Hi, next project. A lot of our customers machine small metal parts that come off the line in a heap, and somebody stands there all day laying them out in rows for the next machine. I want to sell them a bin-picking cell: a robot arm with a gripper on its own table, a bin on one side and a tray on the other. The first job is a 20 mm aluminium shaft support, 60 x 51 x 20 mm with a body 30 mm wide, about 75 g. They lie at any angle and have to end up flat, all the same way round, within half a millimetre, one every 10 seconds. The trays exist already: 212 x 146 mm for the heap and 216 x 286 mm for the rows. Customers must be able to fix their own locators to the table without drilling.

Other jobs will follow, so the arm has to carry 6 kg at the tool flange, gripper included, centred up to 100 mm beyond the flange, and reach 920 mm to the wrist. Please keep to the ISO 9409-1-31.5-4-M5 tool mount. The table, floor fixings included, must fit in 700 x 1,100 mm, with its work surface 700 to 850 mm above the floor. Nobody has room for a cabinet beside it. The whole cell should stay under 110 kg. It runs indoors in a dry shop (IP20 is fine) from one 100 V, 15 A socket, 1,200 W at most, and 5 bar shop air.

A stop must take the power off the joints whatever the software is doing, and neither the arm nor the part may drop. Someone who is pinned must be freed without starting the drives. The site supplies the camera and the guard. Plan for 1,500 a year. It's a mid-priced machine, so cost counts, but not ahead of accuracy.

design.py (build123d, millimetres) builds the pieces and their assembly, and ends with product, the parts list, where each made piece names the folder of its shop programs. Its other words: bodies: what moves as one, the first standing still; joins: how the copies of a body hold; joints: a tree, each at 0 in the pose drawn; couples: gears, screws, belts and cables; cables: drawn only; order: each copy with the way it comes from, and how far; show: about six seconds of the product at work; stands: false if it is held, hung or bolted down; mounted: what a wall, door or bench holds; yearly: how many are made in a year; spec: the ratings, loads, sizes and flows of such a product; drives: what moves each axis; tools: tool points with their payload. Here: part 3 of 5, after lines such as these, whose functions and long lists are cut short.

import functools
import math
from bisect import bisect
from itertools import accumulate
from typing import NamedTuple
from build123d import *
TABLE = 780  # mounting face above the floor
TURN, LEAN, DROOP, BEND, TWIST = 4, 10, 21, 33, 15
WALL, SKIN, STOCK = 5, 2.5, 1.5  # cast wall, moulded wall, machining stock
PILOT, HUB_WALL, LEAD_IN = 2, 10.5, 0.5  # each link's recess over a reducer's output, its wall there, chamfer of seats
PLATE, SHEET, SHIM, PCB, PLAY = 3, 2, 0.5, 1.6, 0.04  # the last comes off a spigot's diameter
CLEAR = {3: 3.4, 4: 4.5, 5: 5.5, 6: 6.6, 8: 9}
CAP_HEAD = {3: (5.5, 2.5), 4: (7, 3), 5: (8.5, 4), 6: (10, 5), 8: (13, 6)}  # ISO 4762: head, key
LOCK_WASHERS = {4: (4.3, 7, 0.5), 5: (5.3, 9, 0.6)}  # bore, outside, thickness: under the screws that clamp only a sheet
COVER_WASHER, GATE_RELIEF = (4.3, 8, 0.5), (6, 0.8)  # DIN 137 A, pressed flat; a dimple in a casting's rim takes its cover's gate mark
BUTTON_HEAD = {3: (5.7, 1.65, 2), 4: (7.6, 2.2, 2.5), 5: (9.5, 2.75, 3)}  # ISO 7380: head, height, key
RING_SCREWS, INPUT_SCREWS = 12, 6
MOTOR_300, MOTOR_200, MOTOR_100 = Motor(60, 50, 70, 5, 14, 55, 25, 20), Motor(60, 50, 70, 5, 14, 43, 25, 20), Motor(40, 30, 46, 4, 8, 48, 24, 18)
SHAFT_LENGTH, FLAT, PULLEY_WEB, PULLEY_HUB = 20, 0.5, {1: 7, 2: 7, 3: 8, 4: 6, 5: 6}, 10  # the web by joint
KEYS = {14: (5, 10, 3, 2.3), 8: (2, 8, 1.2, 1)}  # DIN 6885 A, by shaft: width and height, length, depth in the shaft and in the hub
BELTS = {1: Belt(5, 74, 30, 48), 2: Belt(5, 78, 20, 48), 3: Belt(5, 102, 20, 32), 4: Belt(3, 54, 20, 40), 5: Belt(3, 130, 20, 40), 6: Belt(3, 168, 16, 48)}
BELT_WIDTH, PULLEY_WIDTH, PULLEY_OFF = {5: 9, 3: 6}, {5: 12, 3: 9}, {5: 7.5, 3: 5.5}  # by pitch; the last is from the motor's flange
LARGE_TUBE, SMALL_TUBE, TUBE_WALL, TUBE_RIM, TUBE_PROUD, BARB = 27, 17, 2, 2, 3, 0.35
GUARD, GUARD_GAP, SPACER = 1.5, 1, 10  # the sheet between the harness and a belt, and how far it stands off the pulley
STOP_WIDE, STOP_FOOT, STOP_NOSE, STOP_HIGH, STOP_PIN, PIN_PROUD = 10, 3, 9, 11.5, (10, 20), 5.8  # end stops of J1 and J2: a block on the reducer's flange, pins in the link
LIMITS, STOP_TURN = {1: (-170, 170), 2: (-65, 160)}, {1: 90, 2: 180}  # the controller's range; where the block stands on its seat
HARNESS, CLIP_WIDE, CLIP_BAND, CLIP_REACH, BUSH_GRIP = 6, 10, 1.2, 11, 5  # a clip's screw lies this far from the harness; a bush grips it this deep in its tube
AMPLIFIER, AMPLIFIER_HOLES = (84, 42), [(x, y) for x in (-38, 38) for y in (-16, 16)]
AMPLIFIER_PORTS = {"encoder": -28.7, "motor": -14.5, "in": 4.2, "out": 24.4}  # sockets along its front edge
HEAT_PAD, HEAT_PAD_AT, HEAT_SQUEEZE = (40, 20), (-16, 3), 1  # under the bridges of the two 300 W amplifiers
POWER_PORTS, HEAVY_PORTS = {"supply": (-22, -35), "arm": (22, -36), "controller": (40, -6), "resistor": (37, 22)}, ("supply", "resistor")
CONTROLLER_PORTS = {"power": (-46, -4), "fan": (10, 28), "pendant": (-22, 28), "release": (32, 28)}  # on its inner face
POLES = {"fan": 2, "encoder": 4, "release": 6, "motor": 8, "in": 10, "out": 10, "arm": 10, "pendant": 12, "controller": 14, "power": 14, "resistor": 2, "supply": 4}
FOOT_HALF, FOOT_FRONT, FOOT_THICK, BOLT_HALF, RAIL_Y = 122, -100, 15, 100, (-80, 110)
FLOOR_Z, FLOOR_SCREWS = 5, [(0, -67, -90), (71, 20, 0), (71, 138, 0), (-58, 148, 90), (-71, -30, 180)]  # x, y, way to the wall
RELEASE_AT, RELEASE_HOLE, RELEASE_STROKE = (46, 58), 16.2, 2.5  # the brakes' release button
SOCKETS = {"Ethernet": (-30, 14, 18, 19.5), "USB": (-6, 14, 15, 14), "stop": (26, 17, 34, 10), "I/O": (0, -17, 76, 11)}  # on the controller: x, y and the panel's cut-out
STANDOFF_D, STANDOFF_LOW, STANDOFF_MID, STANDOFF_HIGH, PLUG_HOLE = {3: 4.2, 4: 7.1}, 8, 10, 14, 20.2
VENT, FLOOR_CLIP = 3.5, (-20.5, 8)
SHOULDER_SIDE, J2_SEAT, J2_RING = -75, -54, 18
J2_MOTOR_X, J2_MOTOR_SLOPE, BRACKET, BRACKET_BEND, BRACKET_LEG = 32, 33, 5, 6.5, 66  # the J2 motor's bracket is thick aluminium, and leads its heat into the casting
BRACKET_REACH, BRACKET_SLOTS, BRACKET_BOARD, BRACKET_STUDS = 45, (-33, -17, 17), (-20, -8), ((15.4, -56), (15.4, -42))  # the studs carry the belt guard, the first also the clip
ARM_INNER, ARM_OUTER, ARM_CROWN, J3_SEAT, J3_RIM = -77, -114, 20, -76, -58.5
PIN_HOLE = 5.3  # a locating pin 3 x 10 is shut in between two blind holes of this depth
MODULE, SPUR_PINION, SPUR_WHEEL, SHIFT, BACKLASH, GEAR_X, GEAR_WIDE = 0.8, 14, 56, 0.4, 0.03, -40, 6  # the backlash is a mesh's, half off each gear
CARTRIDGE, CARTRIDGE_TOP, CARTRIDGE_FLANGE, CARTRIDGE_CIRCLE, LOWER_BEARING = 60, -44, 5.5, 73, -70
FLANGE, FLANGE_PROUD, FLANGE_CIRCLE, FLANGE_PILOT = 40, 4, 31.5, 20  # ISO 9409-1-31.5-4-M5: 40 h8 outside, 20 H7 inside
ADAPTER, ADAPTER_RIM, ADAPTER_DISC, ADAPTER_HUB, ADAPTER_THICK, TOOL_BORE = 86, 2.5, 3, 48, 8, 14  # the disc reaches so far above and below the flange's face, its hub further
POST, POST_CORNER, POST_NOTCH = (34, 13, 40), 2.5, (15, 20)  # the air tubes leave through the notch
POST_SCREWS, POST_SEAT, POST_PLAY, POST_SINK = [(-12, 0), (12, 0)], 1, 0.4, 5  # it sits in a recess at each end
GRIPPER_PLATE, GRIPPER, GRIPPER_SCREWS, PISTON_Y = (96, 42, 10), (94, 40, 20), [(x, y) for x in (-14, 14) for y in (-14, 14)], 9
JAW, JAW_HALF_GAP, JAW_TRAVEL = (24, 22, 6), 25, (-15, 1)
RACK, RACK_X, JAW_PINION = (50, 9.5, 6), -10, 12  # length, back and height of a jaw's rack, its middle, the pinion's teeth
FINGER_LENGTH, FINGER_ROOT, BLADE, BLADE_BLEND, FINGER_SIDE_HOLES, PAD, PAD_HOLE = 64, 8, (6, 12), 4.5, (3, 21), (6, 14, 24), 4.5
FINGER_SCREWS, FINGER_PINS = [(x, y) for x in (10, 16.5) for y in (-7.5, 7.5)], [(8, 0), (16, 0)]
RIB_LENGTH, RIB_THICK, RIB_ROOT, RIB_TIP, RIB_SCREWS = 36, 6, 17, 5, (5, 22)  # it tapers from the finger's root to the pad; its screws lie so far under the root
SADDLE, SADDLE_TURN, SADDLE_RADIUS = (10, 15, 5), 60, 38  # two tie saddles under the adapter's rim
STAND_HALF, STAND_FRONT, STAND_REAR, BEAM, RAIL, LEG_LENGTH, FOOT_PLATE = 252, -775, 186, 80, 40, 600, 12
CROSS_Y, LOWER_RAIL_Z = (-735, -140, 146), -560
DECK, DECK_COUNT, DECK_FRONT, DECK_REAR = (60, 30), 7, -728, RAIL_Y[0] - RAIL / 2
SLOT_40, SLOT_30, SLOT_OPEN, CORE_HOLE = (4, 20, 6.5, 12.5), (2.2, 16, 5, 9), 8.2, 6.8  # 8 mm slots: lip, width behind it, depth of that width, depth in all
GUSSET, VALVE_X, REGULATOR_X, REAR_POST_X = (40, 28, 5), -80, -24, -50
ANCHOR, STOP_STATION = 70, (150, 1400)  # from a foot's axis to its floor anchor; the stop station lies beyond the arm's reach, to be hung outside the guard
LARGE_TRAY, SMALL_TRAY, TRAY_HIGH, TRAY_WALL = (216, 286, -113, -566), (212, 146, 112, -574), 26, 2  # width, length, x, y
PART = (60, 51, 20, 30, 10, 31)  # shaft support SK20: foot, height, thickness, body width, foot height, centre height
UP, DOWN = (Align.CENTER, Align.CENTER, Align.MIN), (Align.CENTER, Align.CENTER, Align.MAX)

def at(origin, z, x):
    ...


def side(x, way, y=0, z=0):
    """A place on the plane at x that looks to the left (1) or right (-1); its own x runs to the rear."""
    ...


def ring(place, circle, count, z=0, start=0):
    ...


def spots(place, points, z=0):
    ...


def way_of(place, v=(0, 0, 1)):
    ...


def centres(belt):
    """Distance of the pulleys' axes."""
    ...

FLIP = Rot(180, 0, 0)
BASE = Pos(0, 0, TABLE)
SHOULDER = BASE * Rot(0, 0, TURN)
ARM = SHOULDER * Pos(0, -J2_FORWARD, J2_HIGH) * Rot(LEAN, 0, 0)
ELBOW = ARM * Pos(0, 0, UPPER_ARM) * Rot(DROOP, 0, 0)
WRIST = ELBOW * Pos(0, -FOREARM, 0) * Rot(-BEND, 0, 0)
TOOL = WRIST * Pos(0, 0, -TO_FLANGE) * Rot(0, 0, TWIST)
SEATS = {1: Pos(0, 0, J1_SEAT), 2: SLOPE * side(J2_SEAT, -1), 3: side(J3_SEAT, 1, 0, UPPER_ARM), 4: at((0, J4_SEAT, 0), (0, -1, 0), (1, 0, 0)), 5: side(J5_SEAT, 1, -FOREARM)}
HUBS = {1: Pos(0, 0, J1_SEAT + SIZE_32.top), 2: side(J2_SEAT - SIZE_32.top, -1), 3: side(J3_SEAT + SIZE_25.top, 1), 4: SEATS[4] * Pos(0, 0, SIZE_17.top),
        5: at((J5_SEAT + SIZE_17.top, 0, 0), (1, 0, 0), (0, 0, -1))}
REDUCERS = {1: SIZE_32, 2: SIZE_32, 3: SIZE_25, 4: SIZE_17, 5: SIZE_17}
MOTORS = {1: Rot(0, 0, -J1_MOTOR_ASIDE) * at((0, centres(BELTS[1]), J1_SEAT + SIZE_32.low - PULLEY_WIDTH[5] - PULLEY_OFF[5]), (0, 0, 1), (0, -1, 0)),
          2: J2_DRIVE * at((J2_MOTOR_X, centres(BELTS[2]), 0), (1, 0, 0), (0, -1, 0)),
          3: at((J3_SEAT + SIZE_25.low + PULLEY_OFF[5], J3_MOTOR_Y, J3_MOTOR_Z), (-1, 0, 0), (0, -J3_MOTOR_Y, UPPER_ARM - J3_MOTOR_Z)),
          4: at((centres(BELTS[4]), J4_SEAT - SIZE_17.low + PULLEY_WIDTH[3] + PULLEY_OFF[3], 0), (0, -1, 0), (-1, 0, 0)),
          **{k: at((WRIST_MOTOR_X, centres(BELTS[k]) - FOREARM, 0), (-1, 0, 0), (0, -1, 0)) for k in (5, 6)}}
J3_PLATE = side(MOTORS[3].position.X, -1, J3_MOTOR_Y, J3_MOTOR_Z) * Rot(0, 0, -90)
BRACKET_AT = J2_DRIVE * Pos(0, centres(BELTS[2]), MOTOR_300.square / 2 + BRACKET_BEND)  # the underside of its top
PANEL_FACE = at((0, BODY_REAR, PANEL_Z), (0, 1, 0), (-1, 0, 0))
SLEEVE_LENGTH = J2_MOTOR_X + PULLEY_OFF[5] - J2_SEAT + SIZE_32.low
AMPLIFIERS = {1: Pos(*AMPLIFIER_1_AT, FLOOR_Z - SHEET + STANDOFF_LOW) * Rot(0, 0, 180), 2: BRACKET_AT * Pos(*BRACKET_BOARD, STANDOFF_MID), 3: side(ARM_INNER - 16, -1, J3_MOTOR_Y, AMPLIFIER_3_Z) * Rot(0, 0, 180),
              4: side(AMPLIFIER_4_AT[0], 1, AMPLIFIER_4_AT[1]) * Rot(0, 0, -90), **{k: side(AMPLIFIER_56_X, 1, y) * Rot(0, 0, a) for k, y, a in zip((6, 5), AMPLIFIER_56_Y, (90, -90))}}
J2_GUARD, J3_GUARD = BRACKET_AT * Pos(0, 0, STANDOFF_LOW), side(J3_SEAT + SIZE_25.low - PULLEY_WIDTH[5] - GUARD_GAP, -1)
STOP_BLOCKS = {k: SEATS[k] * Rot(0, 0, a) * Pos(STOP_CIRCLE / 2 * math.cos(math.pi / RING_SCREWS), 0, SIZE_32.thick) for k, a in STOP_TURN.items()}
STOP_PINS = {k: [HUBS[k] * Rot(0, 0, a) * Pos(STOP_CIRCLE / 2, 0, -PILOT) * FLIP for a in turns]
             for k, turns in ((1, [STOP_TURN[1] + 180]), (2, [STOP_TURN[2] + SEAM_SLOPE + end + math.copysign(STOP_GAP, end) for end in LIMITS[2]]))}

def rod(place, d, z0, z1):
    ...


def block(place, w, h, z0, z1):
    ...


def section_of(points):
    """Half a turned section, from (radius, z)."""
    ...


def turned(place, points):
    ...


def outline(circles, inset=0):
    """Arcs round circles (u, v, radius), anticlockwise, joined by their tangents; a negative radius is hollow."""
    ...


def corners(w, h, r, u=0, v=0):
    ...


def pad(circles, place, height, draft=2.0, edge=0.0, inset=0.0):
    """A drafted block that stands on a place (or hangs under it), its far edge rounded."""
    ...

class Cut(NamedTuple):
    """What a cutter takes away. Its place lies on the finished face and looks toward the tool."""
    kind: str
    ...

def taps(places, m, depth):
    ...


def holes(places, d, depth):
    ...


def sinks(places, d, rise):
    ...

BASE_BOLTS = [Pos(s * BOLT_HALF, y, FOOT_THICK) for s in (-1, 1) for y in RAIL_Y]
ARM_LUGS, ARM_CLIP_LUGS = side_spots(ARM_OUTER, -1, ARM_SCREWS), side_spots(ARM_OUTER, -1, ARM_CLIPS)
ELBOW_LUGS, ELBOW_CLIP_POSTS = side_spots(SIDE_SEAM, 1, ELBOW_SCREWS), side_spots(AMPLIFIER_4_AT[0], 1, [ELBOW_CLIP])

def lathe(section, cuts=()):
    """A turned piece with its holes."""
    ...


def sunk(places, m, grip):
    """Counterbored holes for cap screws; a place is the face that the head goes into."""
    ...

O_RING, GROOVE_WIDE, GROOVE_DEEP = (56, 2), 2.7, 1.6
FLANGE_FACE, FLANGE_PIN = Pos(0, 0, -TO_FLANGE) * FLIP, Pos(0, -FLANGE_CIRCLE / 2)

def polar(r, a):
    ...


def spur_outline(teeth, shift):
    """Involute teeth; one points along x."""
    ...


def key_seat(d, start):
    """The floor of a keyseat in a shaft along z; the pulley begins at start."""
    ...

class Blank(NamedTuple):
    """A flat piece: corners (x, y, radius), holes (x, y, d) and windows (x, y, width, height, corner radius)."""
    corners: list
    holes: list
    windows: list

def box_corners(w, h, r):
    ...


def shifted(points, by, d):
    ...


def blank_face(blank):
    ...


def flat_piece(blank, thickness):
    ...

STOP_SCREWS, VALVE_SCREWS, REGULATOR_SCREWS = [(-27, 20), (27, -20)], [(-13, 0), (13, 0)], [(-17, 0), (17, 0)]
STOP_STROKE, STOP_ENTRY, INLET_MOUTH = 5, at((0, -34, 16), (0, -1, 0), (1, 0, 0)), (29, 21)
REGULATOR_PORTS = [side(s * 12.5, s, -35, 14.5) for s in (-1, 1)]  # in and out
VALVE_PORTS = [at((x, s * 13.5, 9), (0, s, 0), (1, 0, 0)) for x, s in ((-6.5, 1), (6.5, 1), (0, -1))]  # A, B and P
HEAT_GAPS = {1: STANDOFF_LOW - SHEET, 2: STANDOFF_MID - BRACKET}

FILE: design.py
def make_release_switch():
    """A 16 mm panel push button; z = 0 is the panel's front."""
    floor = -0.6 - RELEASE_STROKE
    return lathe([(0, -33), (4, -33), (4, -26), (7, -26), (7, -15), (8, -15), (8, 0), (9, 0), (9, 2, 0.8), (6.1, 2), (6.1, floor), (0, floor)])


def make_release_button():
    return lathe([(0, -0.6), (6.05, -0.6), (6.05, 2.3, 0.3), (0, 2.3)])


CONNECTOR_THICK, CONNECTOR_LONG, CONNECTOR_OUT, POWER_CONNECTOR_LONG = 7.4, 18, 8, 23


def make_connector(poles):
    """A two-row header of 3 mm pitch with its keyed, latching plug; the lead leaves along z."""
    with BuildPart() as connector:
        add([block(Pos(), 1.5 * poles + 3.6, CONNECTOR_THICK, -CONNECTOR_LONG, -CONNECTOR_OUT), block(Pos(), 1.5 * poles + 0.8, 6.8, -CONNECTOR_OUT, 0), block(Pos(0, CONNECTOR_THICK / 2), 3.4, 3, -12, -2)])
    return connector.part


def make_power_connector(poles):
    """The same, of 5.7 mm pitch."""
    with BuildPart() as connector:
        add([block(Pos(), 2.85 * poles + 3.8, 12.4, -POWER_CONNECTOR_LONG, -CONNECTOR_OUT), block(Pos(), 2.85 * poles + 1, 11.6, -CONNECTOR_OUT, 0), block(Pos(0, 6.2), 4, 4, -16, -2)])
    return connector.part


def make_terminal_block(name):
    w, h = SOCKETS[name][2:]
    with BuildPart() as terminals:
        Box(w - 1, h - 1, STANDOFF_HIGH + 8, align=UP)
        add([block(Pos(x, 0, STANDOFF_HIGH + 8), 2.2, 2.6, -3, 0) for x in range(5 - w // 2, w // 2 - 3, 4)], mode=Mode.SUBTRACT)
    return terminals.part


def make_stop_box():
    with BuildPart() as box:
        add(pad(corners(68, 68, 5), Pos(), 53, 0, 2))
        add(rod(Pos(), 29.5, 53, 64))
        add([rod(p, *size) for p in spots(Pos(), STOP_SCREWS) for size in ((CLEAR[4], 0, 6), (8.5, 6, 54))], mode=Mode.SUBTRACT)
        add([rod(Pos(), 20.1, 60, 64), rod(Pos(), 24.1, 58 - STOP_STROKE, 60), rod(STOP_ENTRY, 16, -10, 0)], mode=Mode.SUBTRACT)
    return box.part


def make_stop_button():
    return lathe([(0, 58), (12, 58), (12, 60), (10, 60), (10, 73), (20, 76), (20, 88, 3), (0, 92)])


def make_cable_gland():
    with BuildPart() as gland:
        revolve(section_of([(5, -8), (8, -8), (8, 1), (7.6, 1), (7.6, 5.5), (10.6, 5.5), (10.6, 19), (10, 21), (7.6, 25), (5, 25)]), Axis.Z)
        add(hexagon(19, 0, 3.5) - rod(Pos(), 10, 0, 3.5))
    return gland.part


def make_regulator():
    """Filter bowl below, knob above, on its bracket."""
    upright = at((0, -35, 14.5), (0, 1, 0), (1, 0, 0))
    with BuildPart() as regulator:
        add([pad(corners(44, 44, 3, 0, -15), Pos(), 2, 0), block(upright, 25, 25, -12.5, 12.5), turned(upright, [(0, -66), (3, -66), (3, -58), (11, -54), (11, 0), (9, 0), (9, 46, 1.5), (0, 46)])])
        add([rod(p, CLEAR[4], 0, 2) for p in spots(Pos(), REGULATOR_SCREWS)] + [c.solid() for c in taps(REGULATOR_PORTS, 5, 5)], mode=Mode.SUBTRACT)
    return regulator.part


def make_valve():
    with BuildPart() as valve:
        Box(60, 27, 18, align=UP)
        add(block(Pos(47, 0), 34, 22, 0, 17))
        add([rod(p, CLEAR[4], 0, 18) for p in spots(Pos(), VALVE_SCREWS)] + [c.solid() for c in taps(VALVE_PORTS, 5, 5)], mode=Mode.SUBTRACT)
    return valve.part


def make_air_plug():
    """ISO 6150 B, size 12, with a push-in end."""
    return lathe([(1.2, 0), (7, 0, 0.8), (7, 20, 0.8), (6, 20), (6, 28), (4, 30), (4, 33), (6, 34), (6, 36), (4, 38), (4, 43, 0.5), (1.2, 43)])


def make_air_fitting():
    return lathe([(1.2, -4), (2.5, -4, 0.4), (2.5, 0), (4.5, 0), (4.5, 9, 1), (3.2, 9), (3.2, 10), (4.2, 10), (4.2, 11), (2, 11), (2, 2), (1.2, 2)])


# ================================================================ tool: z = 0 is the flange's face
POST_TOP = POST_SEAT - ADAPTER_THICK
POST_FOOT = POST_TOP - POST[2]
PLATE_TOP = POST_FOOT + POST_SEAT
GRIPPER_TOP = PLATE_TOP - GRIPPER_PLATE[2]
JAW_TOP = GRIPPER_TOP - GRIPPER[2]
ADAPTER_FACE, POST_RECESS = Pos(0, 0, -ADAPTER_THICK) * FLIP, (POST[0] + POST_PLAY, POST[1] + POST_PLAY, POST_CORNER)

ADAPTER_SECTION = [(TOOL_BORE / 2, 0, LEAD_IN), (FLANGE / 2, 0), (FLANGE / 2, ADAPTER_RIM, LEAD_IN), (ADAPTER / 2, ADAPTER_RIM, LEAD_IN), (ADAPTER / 2, -ADAPTER_DISC, LEAD_IN), (ADAPTER_HUB / 2 + 2, -ADAPTER_DISC),
                   (ADAPTER_HUB / 2, -ADAPTER_THICK), (TOOL_BORE / 2, -ADAPTER_THICK, 0.3)]
ADAPTER_SCREWS, SADDLES = ring(ADAPTER_FACE, FLANGE_CIRCLE, 4, start=45), [p * FLIP for p in ring(Pos(), 2 * SADDLE_RADIUS, 2, -ADAPTER_DISC, SADDLE_TURN)]
ADAPTER_CUTS = [*holes(ADAPTER_SCREWS, CLEAR[5], ADAPTER_THICK + 1), *taps(spots(ADAPTER_FACE, POST_SCREWS), 4, ADAPTER_THICK + 1.5), Cut("ream", FLANGE_PIN * ADAPTER_FACE, 5, ADAPTER_THICK + 2),
                *taps(SADDLES, 3, ADAPTER_DISC + ADAPTER_RIM + 1)]
POST_CUTS = holes(spots(Pos(0, 0, POST_TOP), POST_SCREWS), CLEAR[4], POST[2] + 0.5)
PLATE_SCREWS = spots(Pos(0, 0, GRIPPER_TOP + POST_SINK) * FLIP, POST_SCREWS)
GRIPPER_PLATE_CUTS = [*taps(spots(Pos(0, 0, PLATE_TOP), GRIPPER_SCREWS), 4, GRIPPER_PLATE[2] + 1.5), *sinks(PLATE_SCREWS, CAP_HEAD[4][0] + 1, POST_SINK + 0.2), *holes(PLATE_SCREWS, CLEAR[4], GRIPPER_PLATE[2] - POST_SINK)]
GRIPPER_PORTS = [at((-GRIPPER[0] / 2, y, JAW_TOP + GRIPPER[2] / 2), (-1, 0, 0), (0, 1, 0)) for y in (-PISTON_Y, PISTON_Y)]
JAW_TAPS = taps(spots(Pos(0, 0, -JAW[2]) * FLIP, FINGER_SCREWS), 3, JAW[2] - 0.2)
# A finger's root lies on z = 0, and its gripping face on x = 0.
FINGER_HALF = [(0, JAW[1] / 2, 0), (FINGER_ROOT, JAW[1] / 2, 0), (FINGER_ROOT, BLADE[1] / 2, BLADE_BLEND), (FINGER_LENGTH, BLADE[1] / 2, 1.5)]
FINGER_OUTLINE = FINGER_HALF + [(u, -v, r) for u, v, r in FINGER_HALF[::-1]]
PAD_AT, RIB_AT = at((0, 0, PAD[2] / 2 - FINGER_LENGTH), (-1, 0, 0), (0, 0, 1)), at((BLADE[0], RIB_THICK / 2, -FINGER_ROOT), (0, -1, 0), (0, 0, -1))
BLADE_SCREWS = [side(0, -1, 0, -FINGER_ROOT - drop) for drop in RIB_SCREWS]
FINGER_CUTS = [*holes(spots(Pos(), FINGER_SCREWS), CLEAR[3], FINGER_ROOT + 0.5), *[Cut("ream", p, 3, PIN_HOLE) for p in spots(Pos(), FINGER_PINS)], *sunk(BLADE_SCREWS, 3, BLADE[0]), *taps([PAD_AT], 3, BLADE[0] + 1)]
FINGER_CROSS_HOLES = holes([at((x, -JAW[1] / 2, -FINGER_ROOT / 2), (0, -1, 0), (1, 0, 0)) for x in FINGER_SIDE_HOLES], 3, JAW[1] + 0.5)
RIB_BLANK = Blank([(0, 0, 0.5), (RIB_LENGTH, 0, 0.5), (RIB_LENGTH, RIB_TIP, 1), (0, RIB_ROOT, 0.5)], [], [])
RIB_TAPS = taps([at((drop, 0, RIB_THICK / 2), (0, -1, 0), (1, 0, 0)) for drop in RIB_SCREWS], 3, 6.1)


def make_tool_adapter():
    with BuildPart() as adapter:
        add(lathe(ADAPTER_SECTION, ADAPTER_CUTS))
        with BuildSketch(Plane(ADAPTER_FACE)):
            RectangleRounded(*POST_RECESS)
        extrude(amount=-POST_SEAT, mode=Mode.SUBTRACT)
    return adapter.part


def make_tool_post():
    with BuildPart() as post:
        with BuildSketch(Plane.XY.offset(POST_FOOT)):
            RectangleRounded(*POST[:2], POST_CORNER)
        extrude(amount=POST[2])
        with BuildSketch(Plane.XZ):
            with Locations((0, POST_TOP)):
                SlotOverall(2 * POST_NOTCH[1], POST_NOTCH[0], rotation=90)
        extrude(amount=POST[1], both=True, mode=Mode.SUBTRACT)
        add([c.solid() for c in POST_CUTS], mode=Mode.SUBTRACT)
    return post.part


def make_gripper_plate():
    with BuildPart() as plate:
        with BuildSketch(Plane.XY.offset(GRIPPER_TOP)):
            RectangleRounded(*GRIPPER_PLATE[:2], 3)
        extrude(amount=GRIPPER_PLATE[2])
        with BuildSketch(Plane.XY.offset(POST_FOOT)):
            RectangleRounded(*POST_RECESS)
        extrude(amount=POST_SEAT, mode=Mode.SUBTRACT)
        for cut in GRIPPER_PLATE_CUTS:
            add(cut.solid(), mode=Mode.SUBTRACT)
    return plate.part


def make_gripper_body():
    """Twin pistons whose racks turn one pinion; the end caps show."""
    with BuildPart() as body:
        with Locations((0, 0, JAW_TOP)):
            Box(*GRIPPER, align=UP)
        chamfer(body.edges().filter_by(Axis.X), 1)
        add([turned(Rot(0, 0, 180) * p, [(0, 0), (6.5, 0), (6.5, 2.5, 0.6), (0, 2.5)]) for p in GRIPPER_PORTS])
        ways = [Rot(0, 0, a) * Pos(JAW_HALF_GAP + RACK_X + sum(JAW_TRAVEL) / 2, RACK[1] / 2 + 2) for a in (0, 180)]
        add([block(p, RACK[0] + JAW_TRAVEL[1] - JAW_TRAVEL[0], RACK[1] - 3.8, JAW_TOP, JAW_TOP + RACK[2] + 0.1) for p in ways], mode=Mode.SUBTRACT)
        add([rod(Pos(0, 0, JAW_TOP), d, 0, high) for d, high in ((13, RACK[2] + 0.1), (4.05, 12))], mode=Mode.SUBTRACT)
        add([c.solid() for c in sunk(spots(Pos(0, 0, JAW_TOP) * FLIP, GRIPPER_SCREWS), 4, GRIPPER[2]) + taps(GRIPPER_PORTS, 5, 5)], mode=Mode.SUBTRACT)
    return body.part


def make_gripper_jaw():
    tips = MODULE * (JAW_PINION / 2 + SHIFT - 1)
    with BuildPart() as jaw:
        add([block(Pos(JAW[0] / 2, 0), *JAW[:2], -JAW[2], -0.1), block(Pos(RACK_X, (RACK[1] + tips) / 2), RACK[0], RACK[1] - tips, -0.1, RACK[2])])
        with BuildSketch(Plane.XY.offset(-0.1)):
            with Locations(*[(math.pi * MODULE * k - JAW_HALF_GAP, tips) for k in range(-3, 9)]):
                Trapezoid(2.4 * MODULE, 2.25 * MODULE, 70, align=(Align.CENTER, Align.MIN))
        extrude(amount=RACK[2] + 0.1, mode=Mode.SUBTRACT)
        add([rod(p, 3, -JAW[2], 0) for p in spots(Pos(), FINGER_SCREWS)] + [rod(p, 3, -JAW[2], PIN_HOLE - JAW[2]) for p in spots(Pos(), FINGER_PINS)], mode=Mode.SUBTRACT)
    return jaw.part


def make_gripper_pinion():
    with BuildPart() as pinion:
        extrude(Pos(0, 0, 0.4) * spur_outline(JAW_PINION, SHIFT), RACK[2] - 0.4, (0, 0, 1))
        add(rod(Pos(), 4, RACK[2], 11.5))
    return pinion.part


def make_finger():
    """An angle: its root is pinned and screwed to the jaw, its blade carries the pad."""
    with BuildPart() as finger:
        extrude(at((0, 0, 0), (1, 0, 0), (0, 0, -1)) * blank_face(Blank(FINGER_OUTLINE, [], [])), BLADE[0], (1, 0, 0))
        Box(*JAW[:2], FINGER_ROOT, align=(Align.MIN, Align.CENTER, Align.MAX))
        for kinds in (("sink",), ("tap", "hole", "ream")):
            add([c.solid() for c in FINGER_CUTS + FINGER_CROSS_HOLES if c.kind in kinds], mode=Mode.SUBTRACT)
    return finger.part


def make_finger_rib():
    """It props the blade against the root."""
    with BuildPart() as rib:
        extrude(blank_face(RIB_BLANK), RIB_THICK, (0, 0, 1))
        add([c.solid() for c in RIB_TAPS], mode=Mode.SUBTRACT)
    return rib.part


def make_finger_pad():
    """Its screw's head draws itself in under the rubber's face."""
    return flat_piece(Blank(box_corners(PAD[2], PAD[1], 1), [(0, 0, PAD_HOLE)], []), PAD[0])


def make_tie_saddle():
    with BuildPart() as saddle:
        Box(*SADDLE, align=UP)
        add([rod(Pos(), CLEAR[3], 0, 1), rod(Pos(), 6.2, 1, SADDLE[2]), block(Pos(), 5, SADDLE[1], 2.8, 4)], mode=Mode.SUBTRACT)
    return saddle.part


TIE_HEIGHT, CLIP_HEIGHT = 13, HARNESS / 2 + CLIP_BAND


def make_harness_clip():
    """A P-clip, screwed shut. The screw is on z; the harness runs along y."""
    loop = at((-CLIP_REACH, 0, CLIP_HEIGHT), (0, 1, 0), (1, 0, 0))
    with BuildPart() as clip:
        with BuildSketch():
            Circle(CLIP_WIDE / 2)
            Rectangle(CLIP_REACH, CLIP_WIDE, align=(Align.MAX, Align.CENTER))
        extrude(amount=2 * CLIP_BAND)
        add(rod(loop, 2 * CLIP_HEIGHT - 0.1, -CLIP_WIDE / 2, CLIP_WIDE / 2))
        add([rod(loop, HARNESS, -CLIP_WIDE, CLIP_WIDE), rod(Pos(), CLEAR[4], 0, 2 * CLIP_BAND)], mode=Mode.SUBTRACT)
    return clip.part


def make_bush(hole, throat):
    """A rubber bush, 0.4 tight in its hole, with a bell mouth to both sides."""
    r, mouth = hole / 2, hole / 2 - 1
    return lathe([(throat / 2, 1 - BUSH_GRIP), (throat / 2, -1 - BUSH_GRIP), (mouth, -8), (r + 0.2, -8, 0.5), (r + 0.2, 0), (r + 1.7, 0), (r + 1.7, 1.5), (mouth + 0.5, 1.5)])


def make_tie_mount():
    """A self-adhesive saddle with its tie; the tubes run along x."""
    with BuildPart() as mount:
        add(pad(corners(25, 25, 2), Pos(), 3, 10))
        add([block(Pos(), 9, 9, 3, TIE_HEIGHT - 5), rod(side(0, 1, 0, TIE_HEIGHT), 14, -2, 2)])
        add(rod(side(0, 1, 0, TIE_HEIGHT), 11.5, -6, 6), mode=Mode.SUBTRACT)
    return mount.part


# ================================================================ stand: profiles with 8 mm slots, each along z from 0
def slotted(w, h, cell, slot):
    """A profile's outline, anticlockwise."""
    lip, wide, step, deep = slot
    notch = [(SLOT_OPEN / 2, 0), (SLOT_OPEN / 2, lip), (wide / 2, lip), (wide / 2, step), (wide / 2 - deep + step, deep)]
    notch, points = [(-u, v) for u, v in notch] + notch[::-1], []
    for k, (along, out) in enumerate(((w, h), (h, w)) * 2):
        edge = [(1.5 - along / 2, 0), *[((i + 0.5) * cell - along / 2 + u, v) for i in range(along // cell) for u, v in notch], (along / 2 - 1.5, 0)]
        points += [tuple(Vector(u, v - out / 2).rotate(Axis.Z, 90 * k))[:2] for u, v in edge]
    return points


def cells(w, h, cell):
    return [((i + 0.5) * cell - w / 2, (j + 0.5) * cell - h / 2) for i in range(w // cell) for j in range(h // cell)]


BEAM_VOID = [tuple(Vector(p).rotate(Axis.Z, 90 * k))[:2] for k in range(4) for p in ((36.5, 6.5), (32, 6.5), (25.5, 13), (13, 13), (13, 25.5), (6.5, 32), (6.5, 36.5))]
DECK_VOID = [(s * x, s * y) for s in (1, -1) for x, y in ((4.5, -12.5), (4.5, -9), (9, -4.5), (9, 4.5), (4.5, 9), (4.5, 12.5))]
# outline, core holes, voids
BEAM_SECTION = (slotted(BEAM, BEAM, RAIL, SLOT_40), cells(BEAM, BEAM, RAIL), [BEAM_VOID])
RAIL_SECTION = (slotted(RAIL, RAIL, RAIL, SLOT_40), cells(RAIL, RAIL, RAIL), [])
DECK_SECTION = (slotted(*DECK, DECK[1], SLOT_30), cells(*DECK, DECK[1]), [DECK_VOID])
BETWEEN = 2 * (STAND_HALF - BEAM)
LENGTHS = {"Side beam": STAND_REAR - STAND_FRONT, "Cross member": BETWEEN, "Leg": LEG_LENGTH, "Cross rail": 2 * STAND_HALF, "Long brace": CROSS_Y[2] - CROSS_Y[0] - BEAM, "Short brace": BETWEEN,
           "Rear post": -LOWER_RAIL_Z - 1.5 * RAIL - BEAM, "Deck profile": DECK_REAR - DECK_FRONT}
DECK_X = [DECK[0] * (k - DECK_COUNT // 2) for k in range(DECK_COUNT)]
DECK_SCREW_X = [x - math.copysign(DECK[0] / 4, x) for x in DECK_X]
DECK_SCREWS = [at((RAIL / 2, SLOT_40[3] - BEAM / 2, BETWEEN / 2 + x), (0, -1, 0), (1, 0, 0)) for x in DECK_SCREW_X]
MEMBER_CUTS = [*sinks(DECK_SCREWS, 11, SLOT_40[3] + 1), *holes(DECK_SCREWS, CLEAR[6], BEAM - 2 * SLOT_40[3] + 0.5)]
LEG_CUTS = taps(spots(FLIP, BEAM_SECTION[1]), 8, 16)


def profile(section, length, cuts=()):
    edge, cores, voids = section
    with BuildPart() as bar:
        with BuildSketch():
            Polygon(*edge, align=None)
            with Locations(*cores):
                Circle(CORE_HOLE / 2, mode=Mode.SUBTRACT)
            for void in voids:
                Polygon(*void, align=None, mode=Mode.SUBTRACT)
        extrude(amount=length)
        for cut in cuts:
            add(rod(cut.place, cut.d, -cut.depth, 0) if cut.kind == "tap" else cut.solid(), mode=Mode.SUBTRACT)
    return bar.part


def make_side_beam():
    return profile(BEAM_SECTION, LENGTHS["Side beam"])


def make_cross_member():
    return profile(BEAM_SECTION, LENGTHS["Cross member"], MEMBER_CUTS)


def make_leg():
    return profile(BEAM_SECTION, LENGTHS["Leg"], LEG_CUTS)


def make_cross_rail():
    return profile(RAIL_SECTION, LENGTHS["Cross rail"])


def make_long_brace():
    return profile(RAIL_SECTION, LENGTHS["Long brace"])


def make_short_brace():
    return profile(RAIL_SECTION, LENGTHS["Short brace"])


def make_rear_post():
    return profile(RAIL_SECTION, LENGTHS["Rear post"])


def make_deck_profile():
    return profile(DECK_SECTION, LENGTHS["Deck profile"])


GUSSET_SCREWS = (Pos(24, 0, GUSSET[2]), at((GUSSET[2], 0, RAIL / 2), (1, 0, 0), (0, 0, -1)))


def make_gusset():
    """It stands on z = 0 against x = 0."""
    size, wide, wall = GUSSET
    with BuildPart() as gusset:
        with BuildSketch(Plane.XZ):
            Polygon((0, 0), (size, 0), (size, wall), (wall, size), (0, size), align=None)
        extrude(amount=wide / 2, both=True)
        add([block(Pos(wall + size / 2, 0), size, wide - 7, wall, size), *[rod(p, CLEAR[8], -wall, 0) for p in GUSSET_SCREWS]], mode=Mode.SUBTRACT)
    return gusset.part


def make_slot_nut(m, slot=SLOT_40):
    """z = 0 is the profile's face, the slot runs along x."""
    lip, wide, step, deep = slot
    with BuildPart() as nut:
        with BuildSketch(Plane.YZ):
            half = [(wide / 2 - 1, -lip), (wide / 2 - 1, -step - 0.5), (wide / 2 + 1 - deep + step, 1.5 - deep)]
            Polygon(*[(-u, v) for u, v in half], *half[::-1], align=None)
        extrude(amount=10, both=True)
        Cylinder(m / 2, deep, align=DOWN, mode=Mode.SUBTRACT)
    return nut.part


def make_end_cap():
    """One peg locates; the others are crosses of thin ribs, which give way where the core holes are off."""
    pegs = spots(Pos(), BEAM_SECTION[1])
    with BuildPart() as cap:
        add([turned(p, [(0, 0), (CORE_HOLE / 2 + 0.02, 0), (CORE_HOLE / 2 + 0.02, -9, 0.8), (0, -9)]) for p in pegs])
        add([block(corner, 4, 4, -9, 0) for p in pegs[1:] for corner in spots(p, box_corners(5, 5, 0))], mode=Mode.SUBTRACT)
        add(pad(corners(BEAM, BEAM, 3), Pos(), 4, 0, 1))
    return cap.part


def make_foot_plate():
    return flat_piece(Blank(box_corners(BEAM, BEAM, 3), [(0, 0, 12), *shifted(BEAM_SECTION[1], (0, 0), CLEAR[8])], []), FOOT_PLATE)


def make_levelling_foot():
    """Its lug reaches out from under the leg, where a drill and an M10 anchor come down on it."""
    with BuildPart() as foot:
        revolve(section_of([(0, 0), (30, 0), (30, 8), (12, 18), (6, 18), (6, 78, 1), (0, 78)]), Axis.Z)
        extrude(outline([(0, 0, 30), (ANCHOR, 0, 14)]), 8, (0, 0, 1))
        add(rod(Pos(ANCHOR, 0), 11, 0, 8), mode=Mode.SUBTRACT)
    return foot.part


def make_tray(size):
    w, h = size[:2]
    rim = Pos(0, 0, TRAY_HIGH)
    with BuildPart() as tray:
        add([pad(corners(w - 14, h - 14, 10), rim, -TRAY_HIGH, 8, 3), *[pad(corners(w, h, 9), rim * Pos(0, 0, -z), 4, 12, 1.5) for z in (4, 19)]])
        add(pad(corners(w - 14, h - 14, 10), rim, TRAY_WALL - TRAY_HIGH, 8, 2, TRAY_WALL), mode=Mode.SUBTRACT)
        add([block(Rot(0, 0, 90 * k) * Pos(s * ((w, h)[k % 2] / 2 - 42), (h, w)[k % 2] / 2), 26, 16, 0, TRAY_HIGH - 17) for k in range(4) for s in (-1, 1)], mode=Mode.SUBTRACT)
    return tray.part


def make_workpiece():
    """It lies on its side, its foot toward +y."""
    foot, high, thick, wide, sole, centre = PART
    with BuildPart() as support:
        with BuildSketch():
            Rectangle(wide, high)
            with Locations((0, (high - sole) / 2)):
                Rectangle(foot, sole)
            with Locations((0, high / 2 - centre)):
                Circle(10, mode=Mode.SUBTRACT)
                Rectangle(1.5, high, align=(Align.CENTER, Align.MAX), mode=Mode.SUBTRACT)
        extrude(amount=thick)
        add([rod(at((x, high / 2, thick / 2), (0, -1, 0), (1, 0, 0)), CLEAR[6], 0, sole) for x in (-21, 21)], mode=Mode.SUBTRACT)
        add([rod(side(wide / 2, -1, 5 - high / 2, thick / 2), d, 0, deep) for d, deep in ((5, wide), (8.5, 5))], mode=Mode.SUBTRACT)
    return support.part


# ================================================================ standard parts
def hexagon(key, z0, z1):
    return Solid.extrude(Face(Wire.make_polygon([(*polar(key / math.sqrt(3), math.pi * k / 3), z0) for k in range(6)])), (0, 0, z1 - z0))


def make_screw(m, length):
    head, key = CAP_HEAD[m]
    with BuildPart() as screw:
        revolve(section_of([(0, -length), (m / 2, -length, 0.12 * m), (m / 2, 0), (head / 2, 0), (head / 2, m, 0.1 * m), (0, m)]), Axis.Z)
        add(hexagon(key, 0.45 * m, m), mode=Mode.SUBTRACT)
    return screw.part


def make_button_screw(m, length):
    head, high, key = BUTTON_HEAD[m]
    with BuildPart() as screw:
        with BuildSketch(Plane.XZ):
            with BuildLine():
                Polyline((0.6 * key, high), (0, high), (0, -length), (0.38 * m, -length), (m / 2, 0.12 * m - length), (m / 2, 0), (head / 2, 0), (head / 2, 0.15 * high))
                RadiusArc((0.6 * key, high), (head / 2, 0.15 * high), 1.05 * m)
            make_face()
        revolve(axis=Axis.Z)
        add(hexagon(key, 0.4 * high, high), mode=Mode.SUBTRACT)
    return screw.part


def make_countersunk_screw(m, length):
    with BuildPart() as screw:
        revolve(section_of([(0, -length), (m / 2, -length, 0.1 * m), (m / 2, -0.62 * m), (1.12 * m, 0), (0, 0)]), Axis.Z)
        add(hexagon(BUTTON_HEAD[m][2], -0.4 * m, 0), mode=Mode.SUBTRACT)
    return screw.part


def make_set_screw(m, length):
    with BuildPart() as screw:
        revolve(section_of([(0, -length), (m / 2, -length, 0.12 * m), (m / 2, 0), (0, 0)]), Axis.Z)
        add(hexagon(m / 2, -0.45 * m, 0), mode=Mode.SUBTRACT)
    return screw.part


def make_nut(m, key, high):
    with BuildPart() as nut:
        add(hexagon(key, 0, high))
        Cylinder(m / 2, high, align=UP, mode=Mode.SUBTRACT)
    return nut.part


def make_ring(bore, outside, high):
    """A washer, a standoff, a seal or a bearing's ring."""
    return lathe([(bore / 2, 0), (outside / 2, 0), (outside / 2, high), (bore / 2, high)])


def make_pin(d, length):
    return lathe([(0, 0), (d / 2, 0, 0.1 * d), (d / 2, length, 0.1 * d), (0, length)])


def make_diamond_pin(d, length):
    """The first half of its length is relieved to two lands, across the line to the dowel; they slide into an H7 hole. The shank is p6."""
    with BuildPart() as pin:
        add(make_pin(d + 0.01, length))
        with BuildSketch():
            Circle(d)
            Polygon(*[(s * x * d, s * y * d) for s in (1, -1) for x, y in ((0.15, -0.52), (0.36, 0), (0.15, 0.52))], align=None, mode=Mode.SUBTRACT)
        extrude(amount=length / 2, mode=Mode.SUBTRACT)
        add(make_ring(d - 0.02, d + 1, length / 2), mode=Mode.SUBTRACT)
    return pin.part


def make_o_ring():
    with BuildPart() as o_ring:
        Torus(sum(O_RING) / 2, O_RING[1] / 2)
    return o_ring.part


# ================================================================ copies, and the order in which they go together
LINKS = ("base", "shoulder", "upper arm", "elbow", "forearm", "wrist", "flange")
FRAMES = dict(zip(LINKS, (BASE, SHOULDER, ARM, ELBOW, ELBOW, WRIST, TOOL)))
PLACES, BODIES, JOINS, JOINTS, COUPLES, DRIVES = {}, {link: [] for link in LINKS}, [], [], [], []


def fit(piece, body, *places):
    """Lists copies of a piece on a body, and gives their names."""
    had = PLACES.setdefault(piece, [])
    names = [f"{piece}-{len(had) + k + 1}" for k in range(len(places))]
    had += places
    BODIES.setdefault(body, []).extend(names)
    return names


def joined(copies, other, how):
    JOINS.extend([c, other, how] for c in copies)
    return copies


def listed(vector):
    return [round(v, 4) for v in vector]


def put(copies, frame=None, *moves):
    """A step; the moves lead out from where the copies sit, in a frame's axes."""
    path = [way_of(frame, m if isinstance(m, tuple) else (0, 0, m)) for m in moves]
    return [{"put": copies, **({"path": [listed(p) for p in path]} if path[1:] else {"from": listed(path[0].normalized()), "travel": round(path[0].length, 1)} if path else {})}]


def built(name, steps, frame=None, *moves):
    return [{"group": name, "steps": steps}, *put(["@" + name], frame, *moves)]


def each_way(copies, places, *moves):
    """One step for each direction that the copies come from."""
    ways = {}
    for copy, place in zip(copies, places):
        ways.setdefault(tuple(round(v, 1) for move in moves for v in way_of(place, move)), (place, []))[1].append(copy)
    return [step for place, names in ways.values() for step in put(names, place, *moves)]


def screws(m, length, body, places, kind="Screw", moves=()):
    return each_way(fit(f"{kind} M{m}x{length}", body, *places), places, *(moves or [(0, 0, length + 12)]))


def locked(m, length, body, places, kind="Button screw"):
    """A screw with a short grip hardly stretches, so a serrated spring washer keeps it tight."""
    return each_way(fit(f"Lock washer M{m}", body, *places), places, (0, 0, 8)) + screws(m, length, body, [p * Pos(0, 0, LOCK_WASHERS[m][2]) for p in places], kind)


def pin_pair(body, places, host):
    """A dowel locates, and a diamond pin only clocks."""
    return joined(fit("Dowel 3x10", body, places[0]) + fit("Diamond pin", body, places[1]), host, "press")


def within(frame, places, z=0):
    return [frame * p * Pos(0, 0, z) for p in places]


def hinge(name, on, moves, place, limits=None):
    JOINTS.append({"name": name, "type": "hinge", "on": on, "moves": moves, "at": listed(place.position), "axis": listed(way_of(place)), **({"range": limits} if limits else {})})


def bearing(name, place, inner, outer, shaft, housing):
    """Both rings; shaft and housing are the copies that they sit on and in."""
    # The outer ring is pressed (N7); the inner one is a push fit (js5), held between shoulders
    return joined(fit(f"{name} inner ring", inner, place), shaft, "press") + joined(fit(f"{name} outer ring", outer, place), housing, "press")


# ---------------------------------------------------------------- joints
# From the pose as drawn: range; then torque rated and peak, and speed. Each torque is the lesser of the reducer's rating and of what motor and belt give through it.
# The amplifiers' current limits set the peaks of J1 (11 A), J2 and J6. J1's bearing takes 580 N m of tilt, and J2's peak puts 385 on it. J6's brake puts 11.5 N m on the flange.
# J2's range is that of a free-standing arm: on this table the controller's keep-out zone ends it sooner.
AXES = {1: ([end - TURN for end in LIMITS[1]], 98, 157, 166), 2: ([end - LEAN for end in LIMITS[2]], 148, 333, 122), 3: ([-190 - DROOP, 51 - DROOP], 66, 157, 141), 4: ([-200, 200], 16, 34, 269),
        5: ([BEND - 90 - 125, BEND - 90 + 125], 16, 34, 297), 6: ([-360 - TWIST, 360 - TWIST], 8, 14, 293)}
AXIS_AT = {1: SHOULDER * HUBS[1], 2: ARM * side(J2_SEAT, 1), 3: ELBOW * side(J3_SEAT, 1), 4: ELBOW * SEATS[4], 5: WRIST * HUBS[5], 6: WRIST * Pos(0, 0, LOWER_BEARING)}
SIZES, RATIOS, WATTS = {1: 32, 2: 32, 3: 25, 4: 17, 5: 17}, {25: 100, 32: 100, 17: 50}, {1: 300, 2: 300, 3: 200, 4: 100, 5: 100, 6: 100}
MOTOR_OF = {300: MOTOR_300, 200: MOTOR_200, 100: MOTOR_100}
HOLDERS = {k: LINKS[min(k, 5) - 1] for k in AXES}
STATORS = {k: FRAMES[HOLDERS[k]] * (J3_PLATE if k == 3 else MOTORS[k]) * Rot(0, 0, 90 * (k == 3)) for k in AXES}
BELT_AT = {k: FRAMES[HOLDERS[k]] * MOTORS[k] * Pos(0, 0, PULLEY_OFF[b.pitch] + PULLEY_WIDTH[b.pitch] / 2 + PULLEY_HUB * (k == 6)) for k, b in BELTS.items()}
PULLEYS = {k: BELT_AT[k] * Pos(centres(b), 0) * Rot(180 * (k in (1, 4)), 0, 0) * Pos(0, 0, -PULLEY_WIDTH[b.pitch] / 2) for k, b in BELTS.items()}
INPUT_PULLEYS = {1: "Pulley 48", 2: "Pulley 48", 3: "Pulley 32", 4: "Roll pulley", 5: "Bend pulley"}
TUBE_MOUTHS = {k: FRAMES[LINKS[k]] * HUBS[k] * Pos(0, 0, HUB_WALL + TUBE_RIM) for k in (1, 2, 3, 4)}
CLIPS = {"floor": ("base", Pos(*FLOOR_CLIP, FLOOR_Z - SHEET + STANDOFF_LOW) * Rot(0, 0, 180)), "bracket": ("shoulder", J2_GUARD * Pos(*BRACKET_STUDS[0], GUARD)),
         "pod": ("upper arm", ARM_CLIP_LUGS[0]), "belt": ("upper arm", ARM_CLIP_LUGS[1]), "elbow": ("elbow", ELBOW_CLIP_POSTS[0])}
DRIVEN = {}
for k in AXES:
    hinge(f"J{k}", LINKS[k - 1], LINKS[k], AXIS_AT[k], AXES[k][0])


def reducer_steps(k, *more):
    """A reducer gets its pulley on the bench, and is bolted into its seat."""
    r, holder, shaft, name = REDUCERS[k], HOLDERS[k], f"J{k} input", f"Reducer {SIZES[k]}"
    seat, pulley, web = FRAMES[holder] * SEATS[k], PULLEYS[k], PULLEY_WEB[k]
    end = pulley * Pos(0, 0, -SLEEVE_LENGTH * (k == 2))
    housing, output = fit(f"{name} housing", holder, seat), fit(f"{name} output", LINKS[k], FRAMES[LINKS[k]] * HUBS[k] * Pos(0, 0, -r.top))
    wave = fit(f"{name} input", shaft, end * FLIP * Pos(0, 0, -r.low))
    DRIVEN[k] = fit(INPUT_PULLEYS[k], shaft, pulley)
    hinge(shaft, holder, shaft, Location(seat.position, AXIS_AT[k].orientation))
    COUPLES.append({"follows": shaft, "drive": f"J{k}", "ratio": -RATIOS[SIZES[k]], "between": wave + output, "unit": True})
    steps = put(housing + output + wave) + (put(fit("Input sleeve", shaft, end), end, 20) if k == 2 else []) + put(DRIVEN[k], pulley, 20)
    steps += screws(r.input_ring[1], {1: 12, 2: 65, 3: 12}.get(k, 10), shaft, ring(pulley, r.input_ring[0], INPUT_SCREWS, web))
    steps = built(f"J{k} reducer", steps + list(more), seat, r.top - r.low + 40 + SLEEVE_LENGTH * (k == 2))
    places = ring(seat, r.flange_ring[0], RING_SCREWS, r.thick, 15 + STOP_TURN.get(k, 0))
    if k in STOP_BLOCKS:
        steps += put(fit("Stop block", holder, FRAMES[holder] * STOP_BLOCKS[k]), seat, 30) + screws(5, 25, holder, [p * Pos(0, 0, STOP_FOOT) for p in (places.pop(0), places.pop())], "Button screw")
    return steps + screws(r.flange_ring[1], {25: 16, 32: 20, 17: 12}[SIZES[k]], holder, places)


def link_steps(k, piece, tube, *way_out):
    """A link gets its stop pins, and goes on its reducer's pilot; screws, cable tube and its bush go in from inside it."""
    r, link = REDUCERS[k], LINKS[k]
    hub, (circle, m, _), casting = FRAMES[link] * HUBS[k], r.output_ring, fit(piece, link, FRAMES[link])
    if k in STOP_PINS:
        pins = fit("Dowel {}x{}".format(*STOP_PIN), link, *within(FRAMES[link], STOP_PINS[k], PIN_PROUD - STOP_PIN[1]))
        steps = built(link, put(casting) + put(joined(pins, casting[0], "press"), hub, -30), hub, 60)
    else:
        steps = put(casting, hub, 60)
    steps += put(fit(f"Screw M{m}x{14 if m == 3 else 16}", link, *ring(hub, circle, RING_SCREWS, HUB_WALL)), hub, *(way_out or [{1: 220, 2: 60, 3: 130}[k]]))
    sleeve = joined(fit(tube, link, hub * Pos(0, 0, HUB_WALL)), casting[0], "snap")
    return steps + put(sleeve, hub, *(way_out or [280])) + put(joined(fit("Small harness bush" if k == 4 else "Large harness bush", link, TUBE_MOUTHS[k]), sleeve[0], "press"), hub, *(way_out or [260]))


def clip_steps(name, length=10):
    """A clip holds the harness on the fixed side of each joint and the tube's bush on the turning side, so that no plug takes its twist."""
    body, place = CLIPS[name]
    return put(fit("Harness clip", body, FRAMES[body] * place), FRAMES[body] * place, 80) + screws(4, length, body, within(FRAMES[body], [place], 2 * CLIP_BAND), "Button screw", [(0, 0, 80)])


def board_steps(piece, body, place, holes_at, connectors, *moves):
    """A board with its connectors, and its screws."""
    board = fit(piece, body, place)
    steps = put(board) + [step for name, p in connectors for step in put(joined(fit(name, body, place * p), board[0], "solder"), place * p if p.position.Z < 0 else place, 15)]
    return built(board[0].lower(), steps, place, *moves) + screws(3, 6, body, spots(place, holes_at, PCB))


EDGE_PORTS = {name: at((x, -AMPLIFIER[1] / 2 - CONNECTOR_OUT, PCB + CONNECTOR_THICK / 2), (0, -1, 0), (1, 0, 0)) for name, x in AMPLIFIER_PORTS.items()}
TOP_PORTS = {name: Pos(x, y, PCB + (POWER_CONNECTOR_LONG if name in HEAVY_PORTS else CONNECTOR_LONG)) * Rot(0, 0, 90 * (x > 30)) for name, (x, y) in POWER_PORTS.items()}

POWER_PLUGS = {name: f"{'Power' if name in HEAVY_PORTS else 'Upright'} connector {POLES[name]}" for name in POWER_PORTS}
UNDER_PORTS = {name: Pos(x, y, -CONNECTOR_LONG) * FLIP * Rot(0, 0, 90 * (abs(x) > 40)) for name, (x, y) in CONTROLLER_PORTS.items()}


def amplifier_steps(k, *moves):
    """At J1 and J2 a self-adhesive thermal pad leads the bridge's heat into the plate under it."""
    place = FRAMES[HOLDERS[k]] * AMPLIFIERS[k]
    steps = put(joined(fit(f"Thermal pad {HEAT_GAPS[k]}", HOLDERS[k], place * Pos(*HEAT_PAD_AT)), ("Bottom plate-1", "Motor bracket-1")[k - 1], "glue"), place, 15) if k in HEAT_GAPS else []
    return steps + board_steps("Amplifier board", HOLDERS[k], place, AMPLIFIER_HOLES, [(f"Edge connector {POLES[n]}", p) for n, p in EDGE_PORTS.items()], *moves)


def standoffs(length, body, places, sheet, m=3):
    """They clinch themselves into the sheet."""
    return put(joined(fit(f"Standoff M{m}x{length}", body, *places), sheet, "press"), places[0], -length - 5)


def key_steps(d, body, seat):
    return put(fit("Key {0}x{0}x{1}".format(*KEYS[d]), body, seat), seat, 8)


def motor_steps(k, plate, plate_at, slots, frame, *moves):
    """A motor gets its plate and pulley on the bench. The plate's slots set the belt's tension."""
    m, belt, holder, rotor, name = MOTOR_OF[WATTS[k]], BELTS[k], HOLDERS[k], f"J{k} rotor", f"Motor {WATTS[k]} W"
    flange, wide, grub = FRAMES[holder] * MOTORS[k], PULLEY_WIDTH[belt.pitch], (4, 6) if belt.pitch == 5 else (3, 4)
    stator, shaft = fit(f"{name} stator", holder, STATORS[k]), fit(f"{name} rotor", rotor, flange)
    steps = put(stator + shaft + fit(f"{name} brake", holder, STATORS[k]) + fit(f"{name} encoder", holder, STATORS[k]))
    mount = put(fit(plate, holder, FRAMES[holder] * plate_at))
    if k == 2:
        mount += standoffs(STANDOFF_MID, holder, spots(SHOULDER * AMPLIFIERS[2], AMPLIFIER_HOLES, -STANDOFF_MID), plate + "-1")
        mount += standoffs(STANDOFF_LOW, holder, spots(SHOULDER * BRACKET_AT, BRACKET_STUDS), plate + "-1", 4)
    thick = BRACKET if k == 2 else PLATE
    steps += built("motor bracket", mount, flange, 130) if k == 2 else put(mount[0]["put"], flange, 30)
    steps += locked(m.thread, 2 * m.thread, holder, ring(STATORS[k], m.circle, 4, PLATE, 45))
    pulley = fit({1: "Waist motor pulley", 6: "Twist motor pulley"}.get(k, f"Motor pulley {belt.pitch}M"), rotor, BELT_AT[k] * Pos(0, 0, -wide / 2))
    steps += key_steps(m.shaft, rotor, flange * key_seat(m.shaft, PULLEY_OFF[belt.pitch])) + put(pulley, flange, 30) + screws(*grub, rotor, [BELT_AT[k] * at((0, m.shaft / 2 - FLAT + grub[1], -wide * (k == 6)), (0, 1, 0), (1, 0, 0))], "Set screw")
    band = fit(f"J{k} belt", holder, BELT_AT[k])
    hinge(rotor, holder, rotor, flange)
    # J6's rotor also turns with J5, since its drive shaft rides in the wrist
    COUPLES.append({"follows": rotor, "drive": "drive shaft" if k == 6 else f"J{k} input", "between": pulley + DRIVEN[k], "belt": band[0]})
    DRIVES.append({"joint": f"J{k}", "by": stator + shaft, **dict(zip(("rated", "peak", "speed"), AXES[k][1:])), "brake": True, **({"with": "J5"} if k == 6 else {})})
    laid = [{"put": band, "in_place": "wound"}]  # it is endless, and goes over the flanges while the motor is slack
    return built(f"J{k} motor", steps, frame, *moves) + laid + locked(4, 7 + thick, holder, within(FRAMES[holder], slots, thick), "Screw")


def cover_steps(piece, body, lugs_at):
    """Spring washers follow the plastic as it creeps."""
    places = within(FRAMES[body], lugs_at, SKIN)
    steps = put(fit(piece, body, FRAMES[body]), places[0], 90) + put(fit("Cover washer", body, *places), places[0], 60)
    return steps + screws(4, 10, body, within(FRAMES[body], lugs_at, SKIN + COVER_WASHER[2]), "Button screw")


# ---------------------------------------------------------------- stand
X, Y, Z = Vector(1, 0, 0), Vector(0, 1, 0), Vector(0, 0, 1)
BEAM_X, BEAM_Z, SLOT_X, LEG_FOOT = STAND_HALF - BEAM / 2, -RAIL - BEAM / 2, STAND_HALF - RAIL / 2, -RAIL - BEAM - LEG_LENGTH
BRACE_Y = {CROSS_Y[0]: CROSS_Y[0] - RAIL / 2, CROSS_Y[2]: CROSS_Y[2] + RAIL / 2}
BARS = {**{("Side beam", s): at((s * BEAM_X, STAND_FRONT, BEAM_Z), Y, X) for s in (-1, 1)}, **{("Cross member", y): at((-BETWEEN / 2, y, BEAM_Z), X, Y) for y in CROSS_Y},
        **{("Leg", s, y): Pos(s * BEAM_X, y, LEG_FOOT) for s in (-1, 1) for y in BRACE_Y}, **{("Cross rail", y): at((-STAND_HALF, y, -RAIL / 2), X, Y) for y in RAIL_Y},
        **{("Long brace", s): at((s * SLOT_X, CROSS_Y[0] + BEAM / 2, LOWER_RAIL_Z), Y, X) for s in (-1, 1)}, **{("Short brace", y): at((-BETWEEN / 2, BRACE_Y[y], LOWER_RAIL_Z), X, Y) for y in BRACE_Y},
        ("Rear post",): Pos(REAR_POST_X, BRACE_Y[CROSS_Y[2]], LOWER_RAIL_Z + RAIL / 2), **{("Deck profile", x): at((x, DECK_FRONT, DECK[1] / 2 - RAIL), Y, X) for x in DECK_X}}
INWARD = dict(zip(BRACE_Y, (1, -1)))
# A gusset: its place, the bar that it stands on, and the bar that it leans against.
BRACE_GUSSETS = [g for s in (-1, 1) for y, i in INWARD.items() for g in ((at((s * SLOT_X, y + i * BEAM / 2, LOWER_RAIL_Z + RAIL / 2), Z, Y * i), ("Long brace", s), ("Leg", s, y)),
                                                                         (at((s * BETWEEN / 2, BRACE_Y[y], LOWER_RAIL_Z + RAIL / 2), Z, X * -s), ("Short brace", y), ("Leg", s, y)))]
BRACE_GUSSETS += [(BARS["Rear post",] * Pos(RAIL / 2, 0), ("Short brace", CROSS_Y[2]), ("Rear post",))]
FRAME_GUSSETS = [(BARS["Rear post",] * at((-RAIL / 2, 0, LENGTHS["Rear post"]), -Z, -X), ("Cross member", CROSS_Y[2]), ("Rear post",)),
                 *[g for s in (-1, 1) for y, i in INWARD.items() for g in ((at((s * SLOT_X, y + i * BEAM / 2, -RAIL - BEAM), -Z, Y * i), ("Side beam", s), ("Leg", s, y)),
                                                                           (at((s * BETWEEN / 2, y - RAIL / 2, -RAIL - BEAM), -Z, X * -s), ("Cross member", y), ("Leg", s, y)))],
                 *[(at((s * BETWEEN / 2, y + i * BEAM / 2, BEAM_Z - RAIL / 2), X * -s, Y * i), ("Side beam", s), ("Cross member", y)) for s in (-1, 1) for y, i in (*INWARD.items(), (CROSS_Y[1], 1), (CROSS_Y[1], -1))]]
RAIL_GUSSETS = [(at((s * SLOT_X, y + i * RAIL / 2, -RAIL), Z, Y * i), ("Side beam", s), ("Cross rail", y)) for s in (-1, 1) for y in RAIL_Y for i in (-1, 1)]
STOP_AT, VALVE_AT = Pos(*STOP_STATION, -TABLE), at((VALVE_X, STAND_REAR, BEAM_Z + RAIL / 2), Y, -X)
REGULATOR_AT = at((REGULATOR_X, STAND_REAR, BEAM_Z - RAIL / 2), Y, -X)
DECK_BOLTS = [BARS["Cross member", y] * p for y in CROSS_Y[:2] for p in DECK_SCREWS]
# Each slot nut: its bar, its piece, and its screw's place on the bar's face.
NUTS = [*[(bar, "Slot nut M8", place * p * Pos(0, 0, -GUSSET[2])) for place, *bars in BRACE_GUSSETS + FRAME_GUSSETS + RAIL_GUSSETS for bar, p in zip(bars, GUSSET_SCREWS)],
        *[(("Cross rail", round(p.position.Y)), "Slot nut M8", p * Pos(0, 0, -FOOT_THICK)) for p in BASE_BOLTS],
        *[(("Cross member", y), "Slot nut M4", p) for y, place, points in ((CROSS_Y[2], VALVE_AT, VALVE_SCREWS), (CROSS_Y[2], REGULATOR_AT, REGULATOR_SCREWS))
          for p in spots(place, points)],
        *[(("Deck profile", x), "Slot nut M6", p * Pos(0, 0, SLOT_40[3] - BEAM)) for x, p in zip(DECK_X * 2, DECK_BOLTS)]]


def bar_steps(*kinds):
    """Each bar gets its slot nuts from one end, a leg also its foot, and a side beam a cap in front."""
    order = []
    for key, place in BARS.items():
        if key[0] in kinds:
            bar, end = fit(key[0], "base", BASE * place), BASE * place
            nuts = [fit(piece, "base", BASE * at(p.position, way_of(p), way_of(place)))[0] for host, piece, p in NUTS if host == key]
            steps = put(bar) + put(nuts, end, LENGTHS[key[0]] + 15)
            if key[0] == "Leg":
                plate, foot = end * Pos(0, 0, -FOOT_PLATE), end * Pos(0, 0, -TABLE - LEG_FOOT) * Rot(0, 0, 180 * (key[1] < 0))
                steps += put(fit("Foot plate", "base", plate), end, -20) + screws(8, 25, "base", spots(plate * FLIP, BEAM_SECTION[1]))
                steps += built(f"foot of {bar[0].lower()}", put(fit("Levelling foot", "base", foot)) + put(fit("Nut M12", "base", plate * FLIP), end, 60), end, -50)
            if key[0] == "Side beam":
                steps += put(joined(fit("End cap", "base", end * FLIP), bar[0], "press"), end, -20)
            order += built(bar[0].lower(), steps, BASE, 700 if "brace" in key[0] else 100)
    return order


def gusset_steps(gussets, *moves):
    places = [BASE * g[0] for g in gussets]
    return each_way(fit("Gusset", "base", *places), places, (20, 0, 20)) + screws(8, 16, "base", [p * hole for hole in GUSSET_SCREWS for p in places], moves=moves)


def fitting_steps(body, places):
    return each_way(fit("Air fitting", body, *places), places, (0, 0, 15))


ORDER = bar_steps("Leg", "Long brace", "Short brace", "Rear post") + gusset_steps(BRACE_GUSSETS) + bar_steps("Side beam", "Cross member") + gusset_steps(FRAME_GUSSETS, (0, 0, 46), (0, 60, 0))
ORDER += bar_steps("Deck profile") + screws(6, 75, "base", within(BASE, DECK_BOLTS)) + bar_steps("Cross rail") + gusset_steps(RAIL_GUSSETS)
ORDER += put(fit("Stop box", "base", BASE * STOP_AT) + fit("Stop button", "stop button", BASE * STOP_AT), STOP_AT, 30)
ORDER += put(fit("Cable gland", "base", BASE * STOP_AT * STOP_ENTRY), STOP_AT * STOP_ENTRY, 20)
JOINTS.append({"name": "stop button", "type": "slide", "on": "base", "moves": "stop button", "at": listed((BASE * STOP_AT * Pos(0, 0, 62)).position), "axis": listed(-Z), "range": [0, STOP_STROKE],
               "holds_by": ["Stop box-1", "Stop button-1"]})
ORDER += put(fit("Valve", "base", BASE * VALVE_AT), VALVE_AT, 30) + screws(4, 30, "base", spots(BASE * VALVE_AT, VALVE_SCREWS, 18)) + fitting_steps("base", within(BASE * VALVE_AT, VALVE_PORTS))
ORDER += put(fit("Regulator", "base", BASE * REGULATOR_AT), REGULATOR_AT, 30) + screws(4, 12, "base", spots(BASE * REGULATOR_AT, REGULATOR_SCREWS, 2)) + fitting_steps("base", within(BASE * REGULATOR_AT, REGULATOR_PORTS))

# ---------------------------------------------------------------- base
FLOOR, PANEL_IN, PANEL_OUT = BASE * Pos(0, 0, FLOOR_Z), BASE * PANEL_FACE, BASE * PANEL_FACE * Pos(0, 0, SHEET)
UNDER = FLOOR * Pos(0, 0, -SHEET)
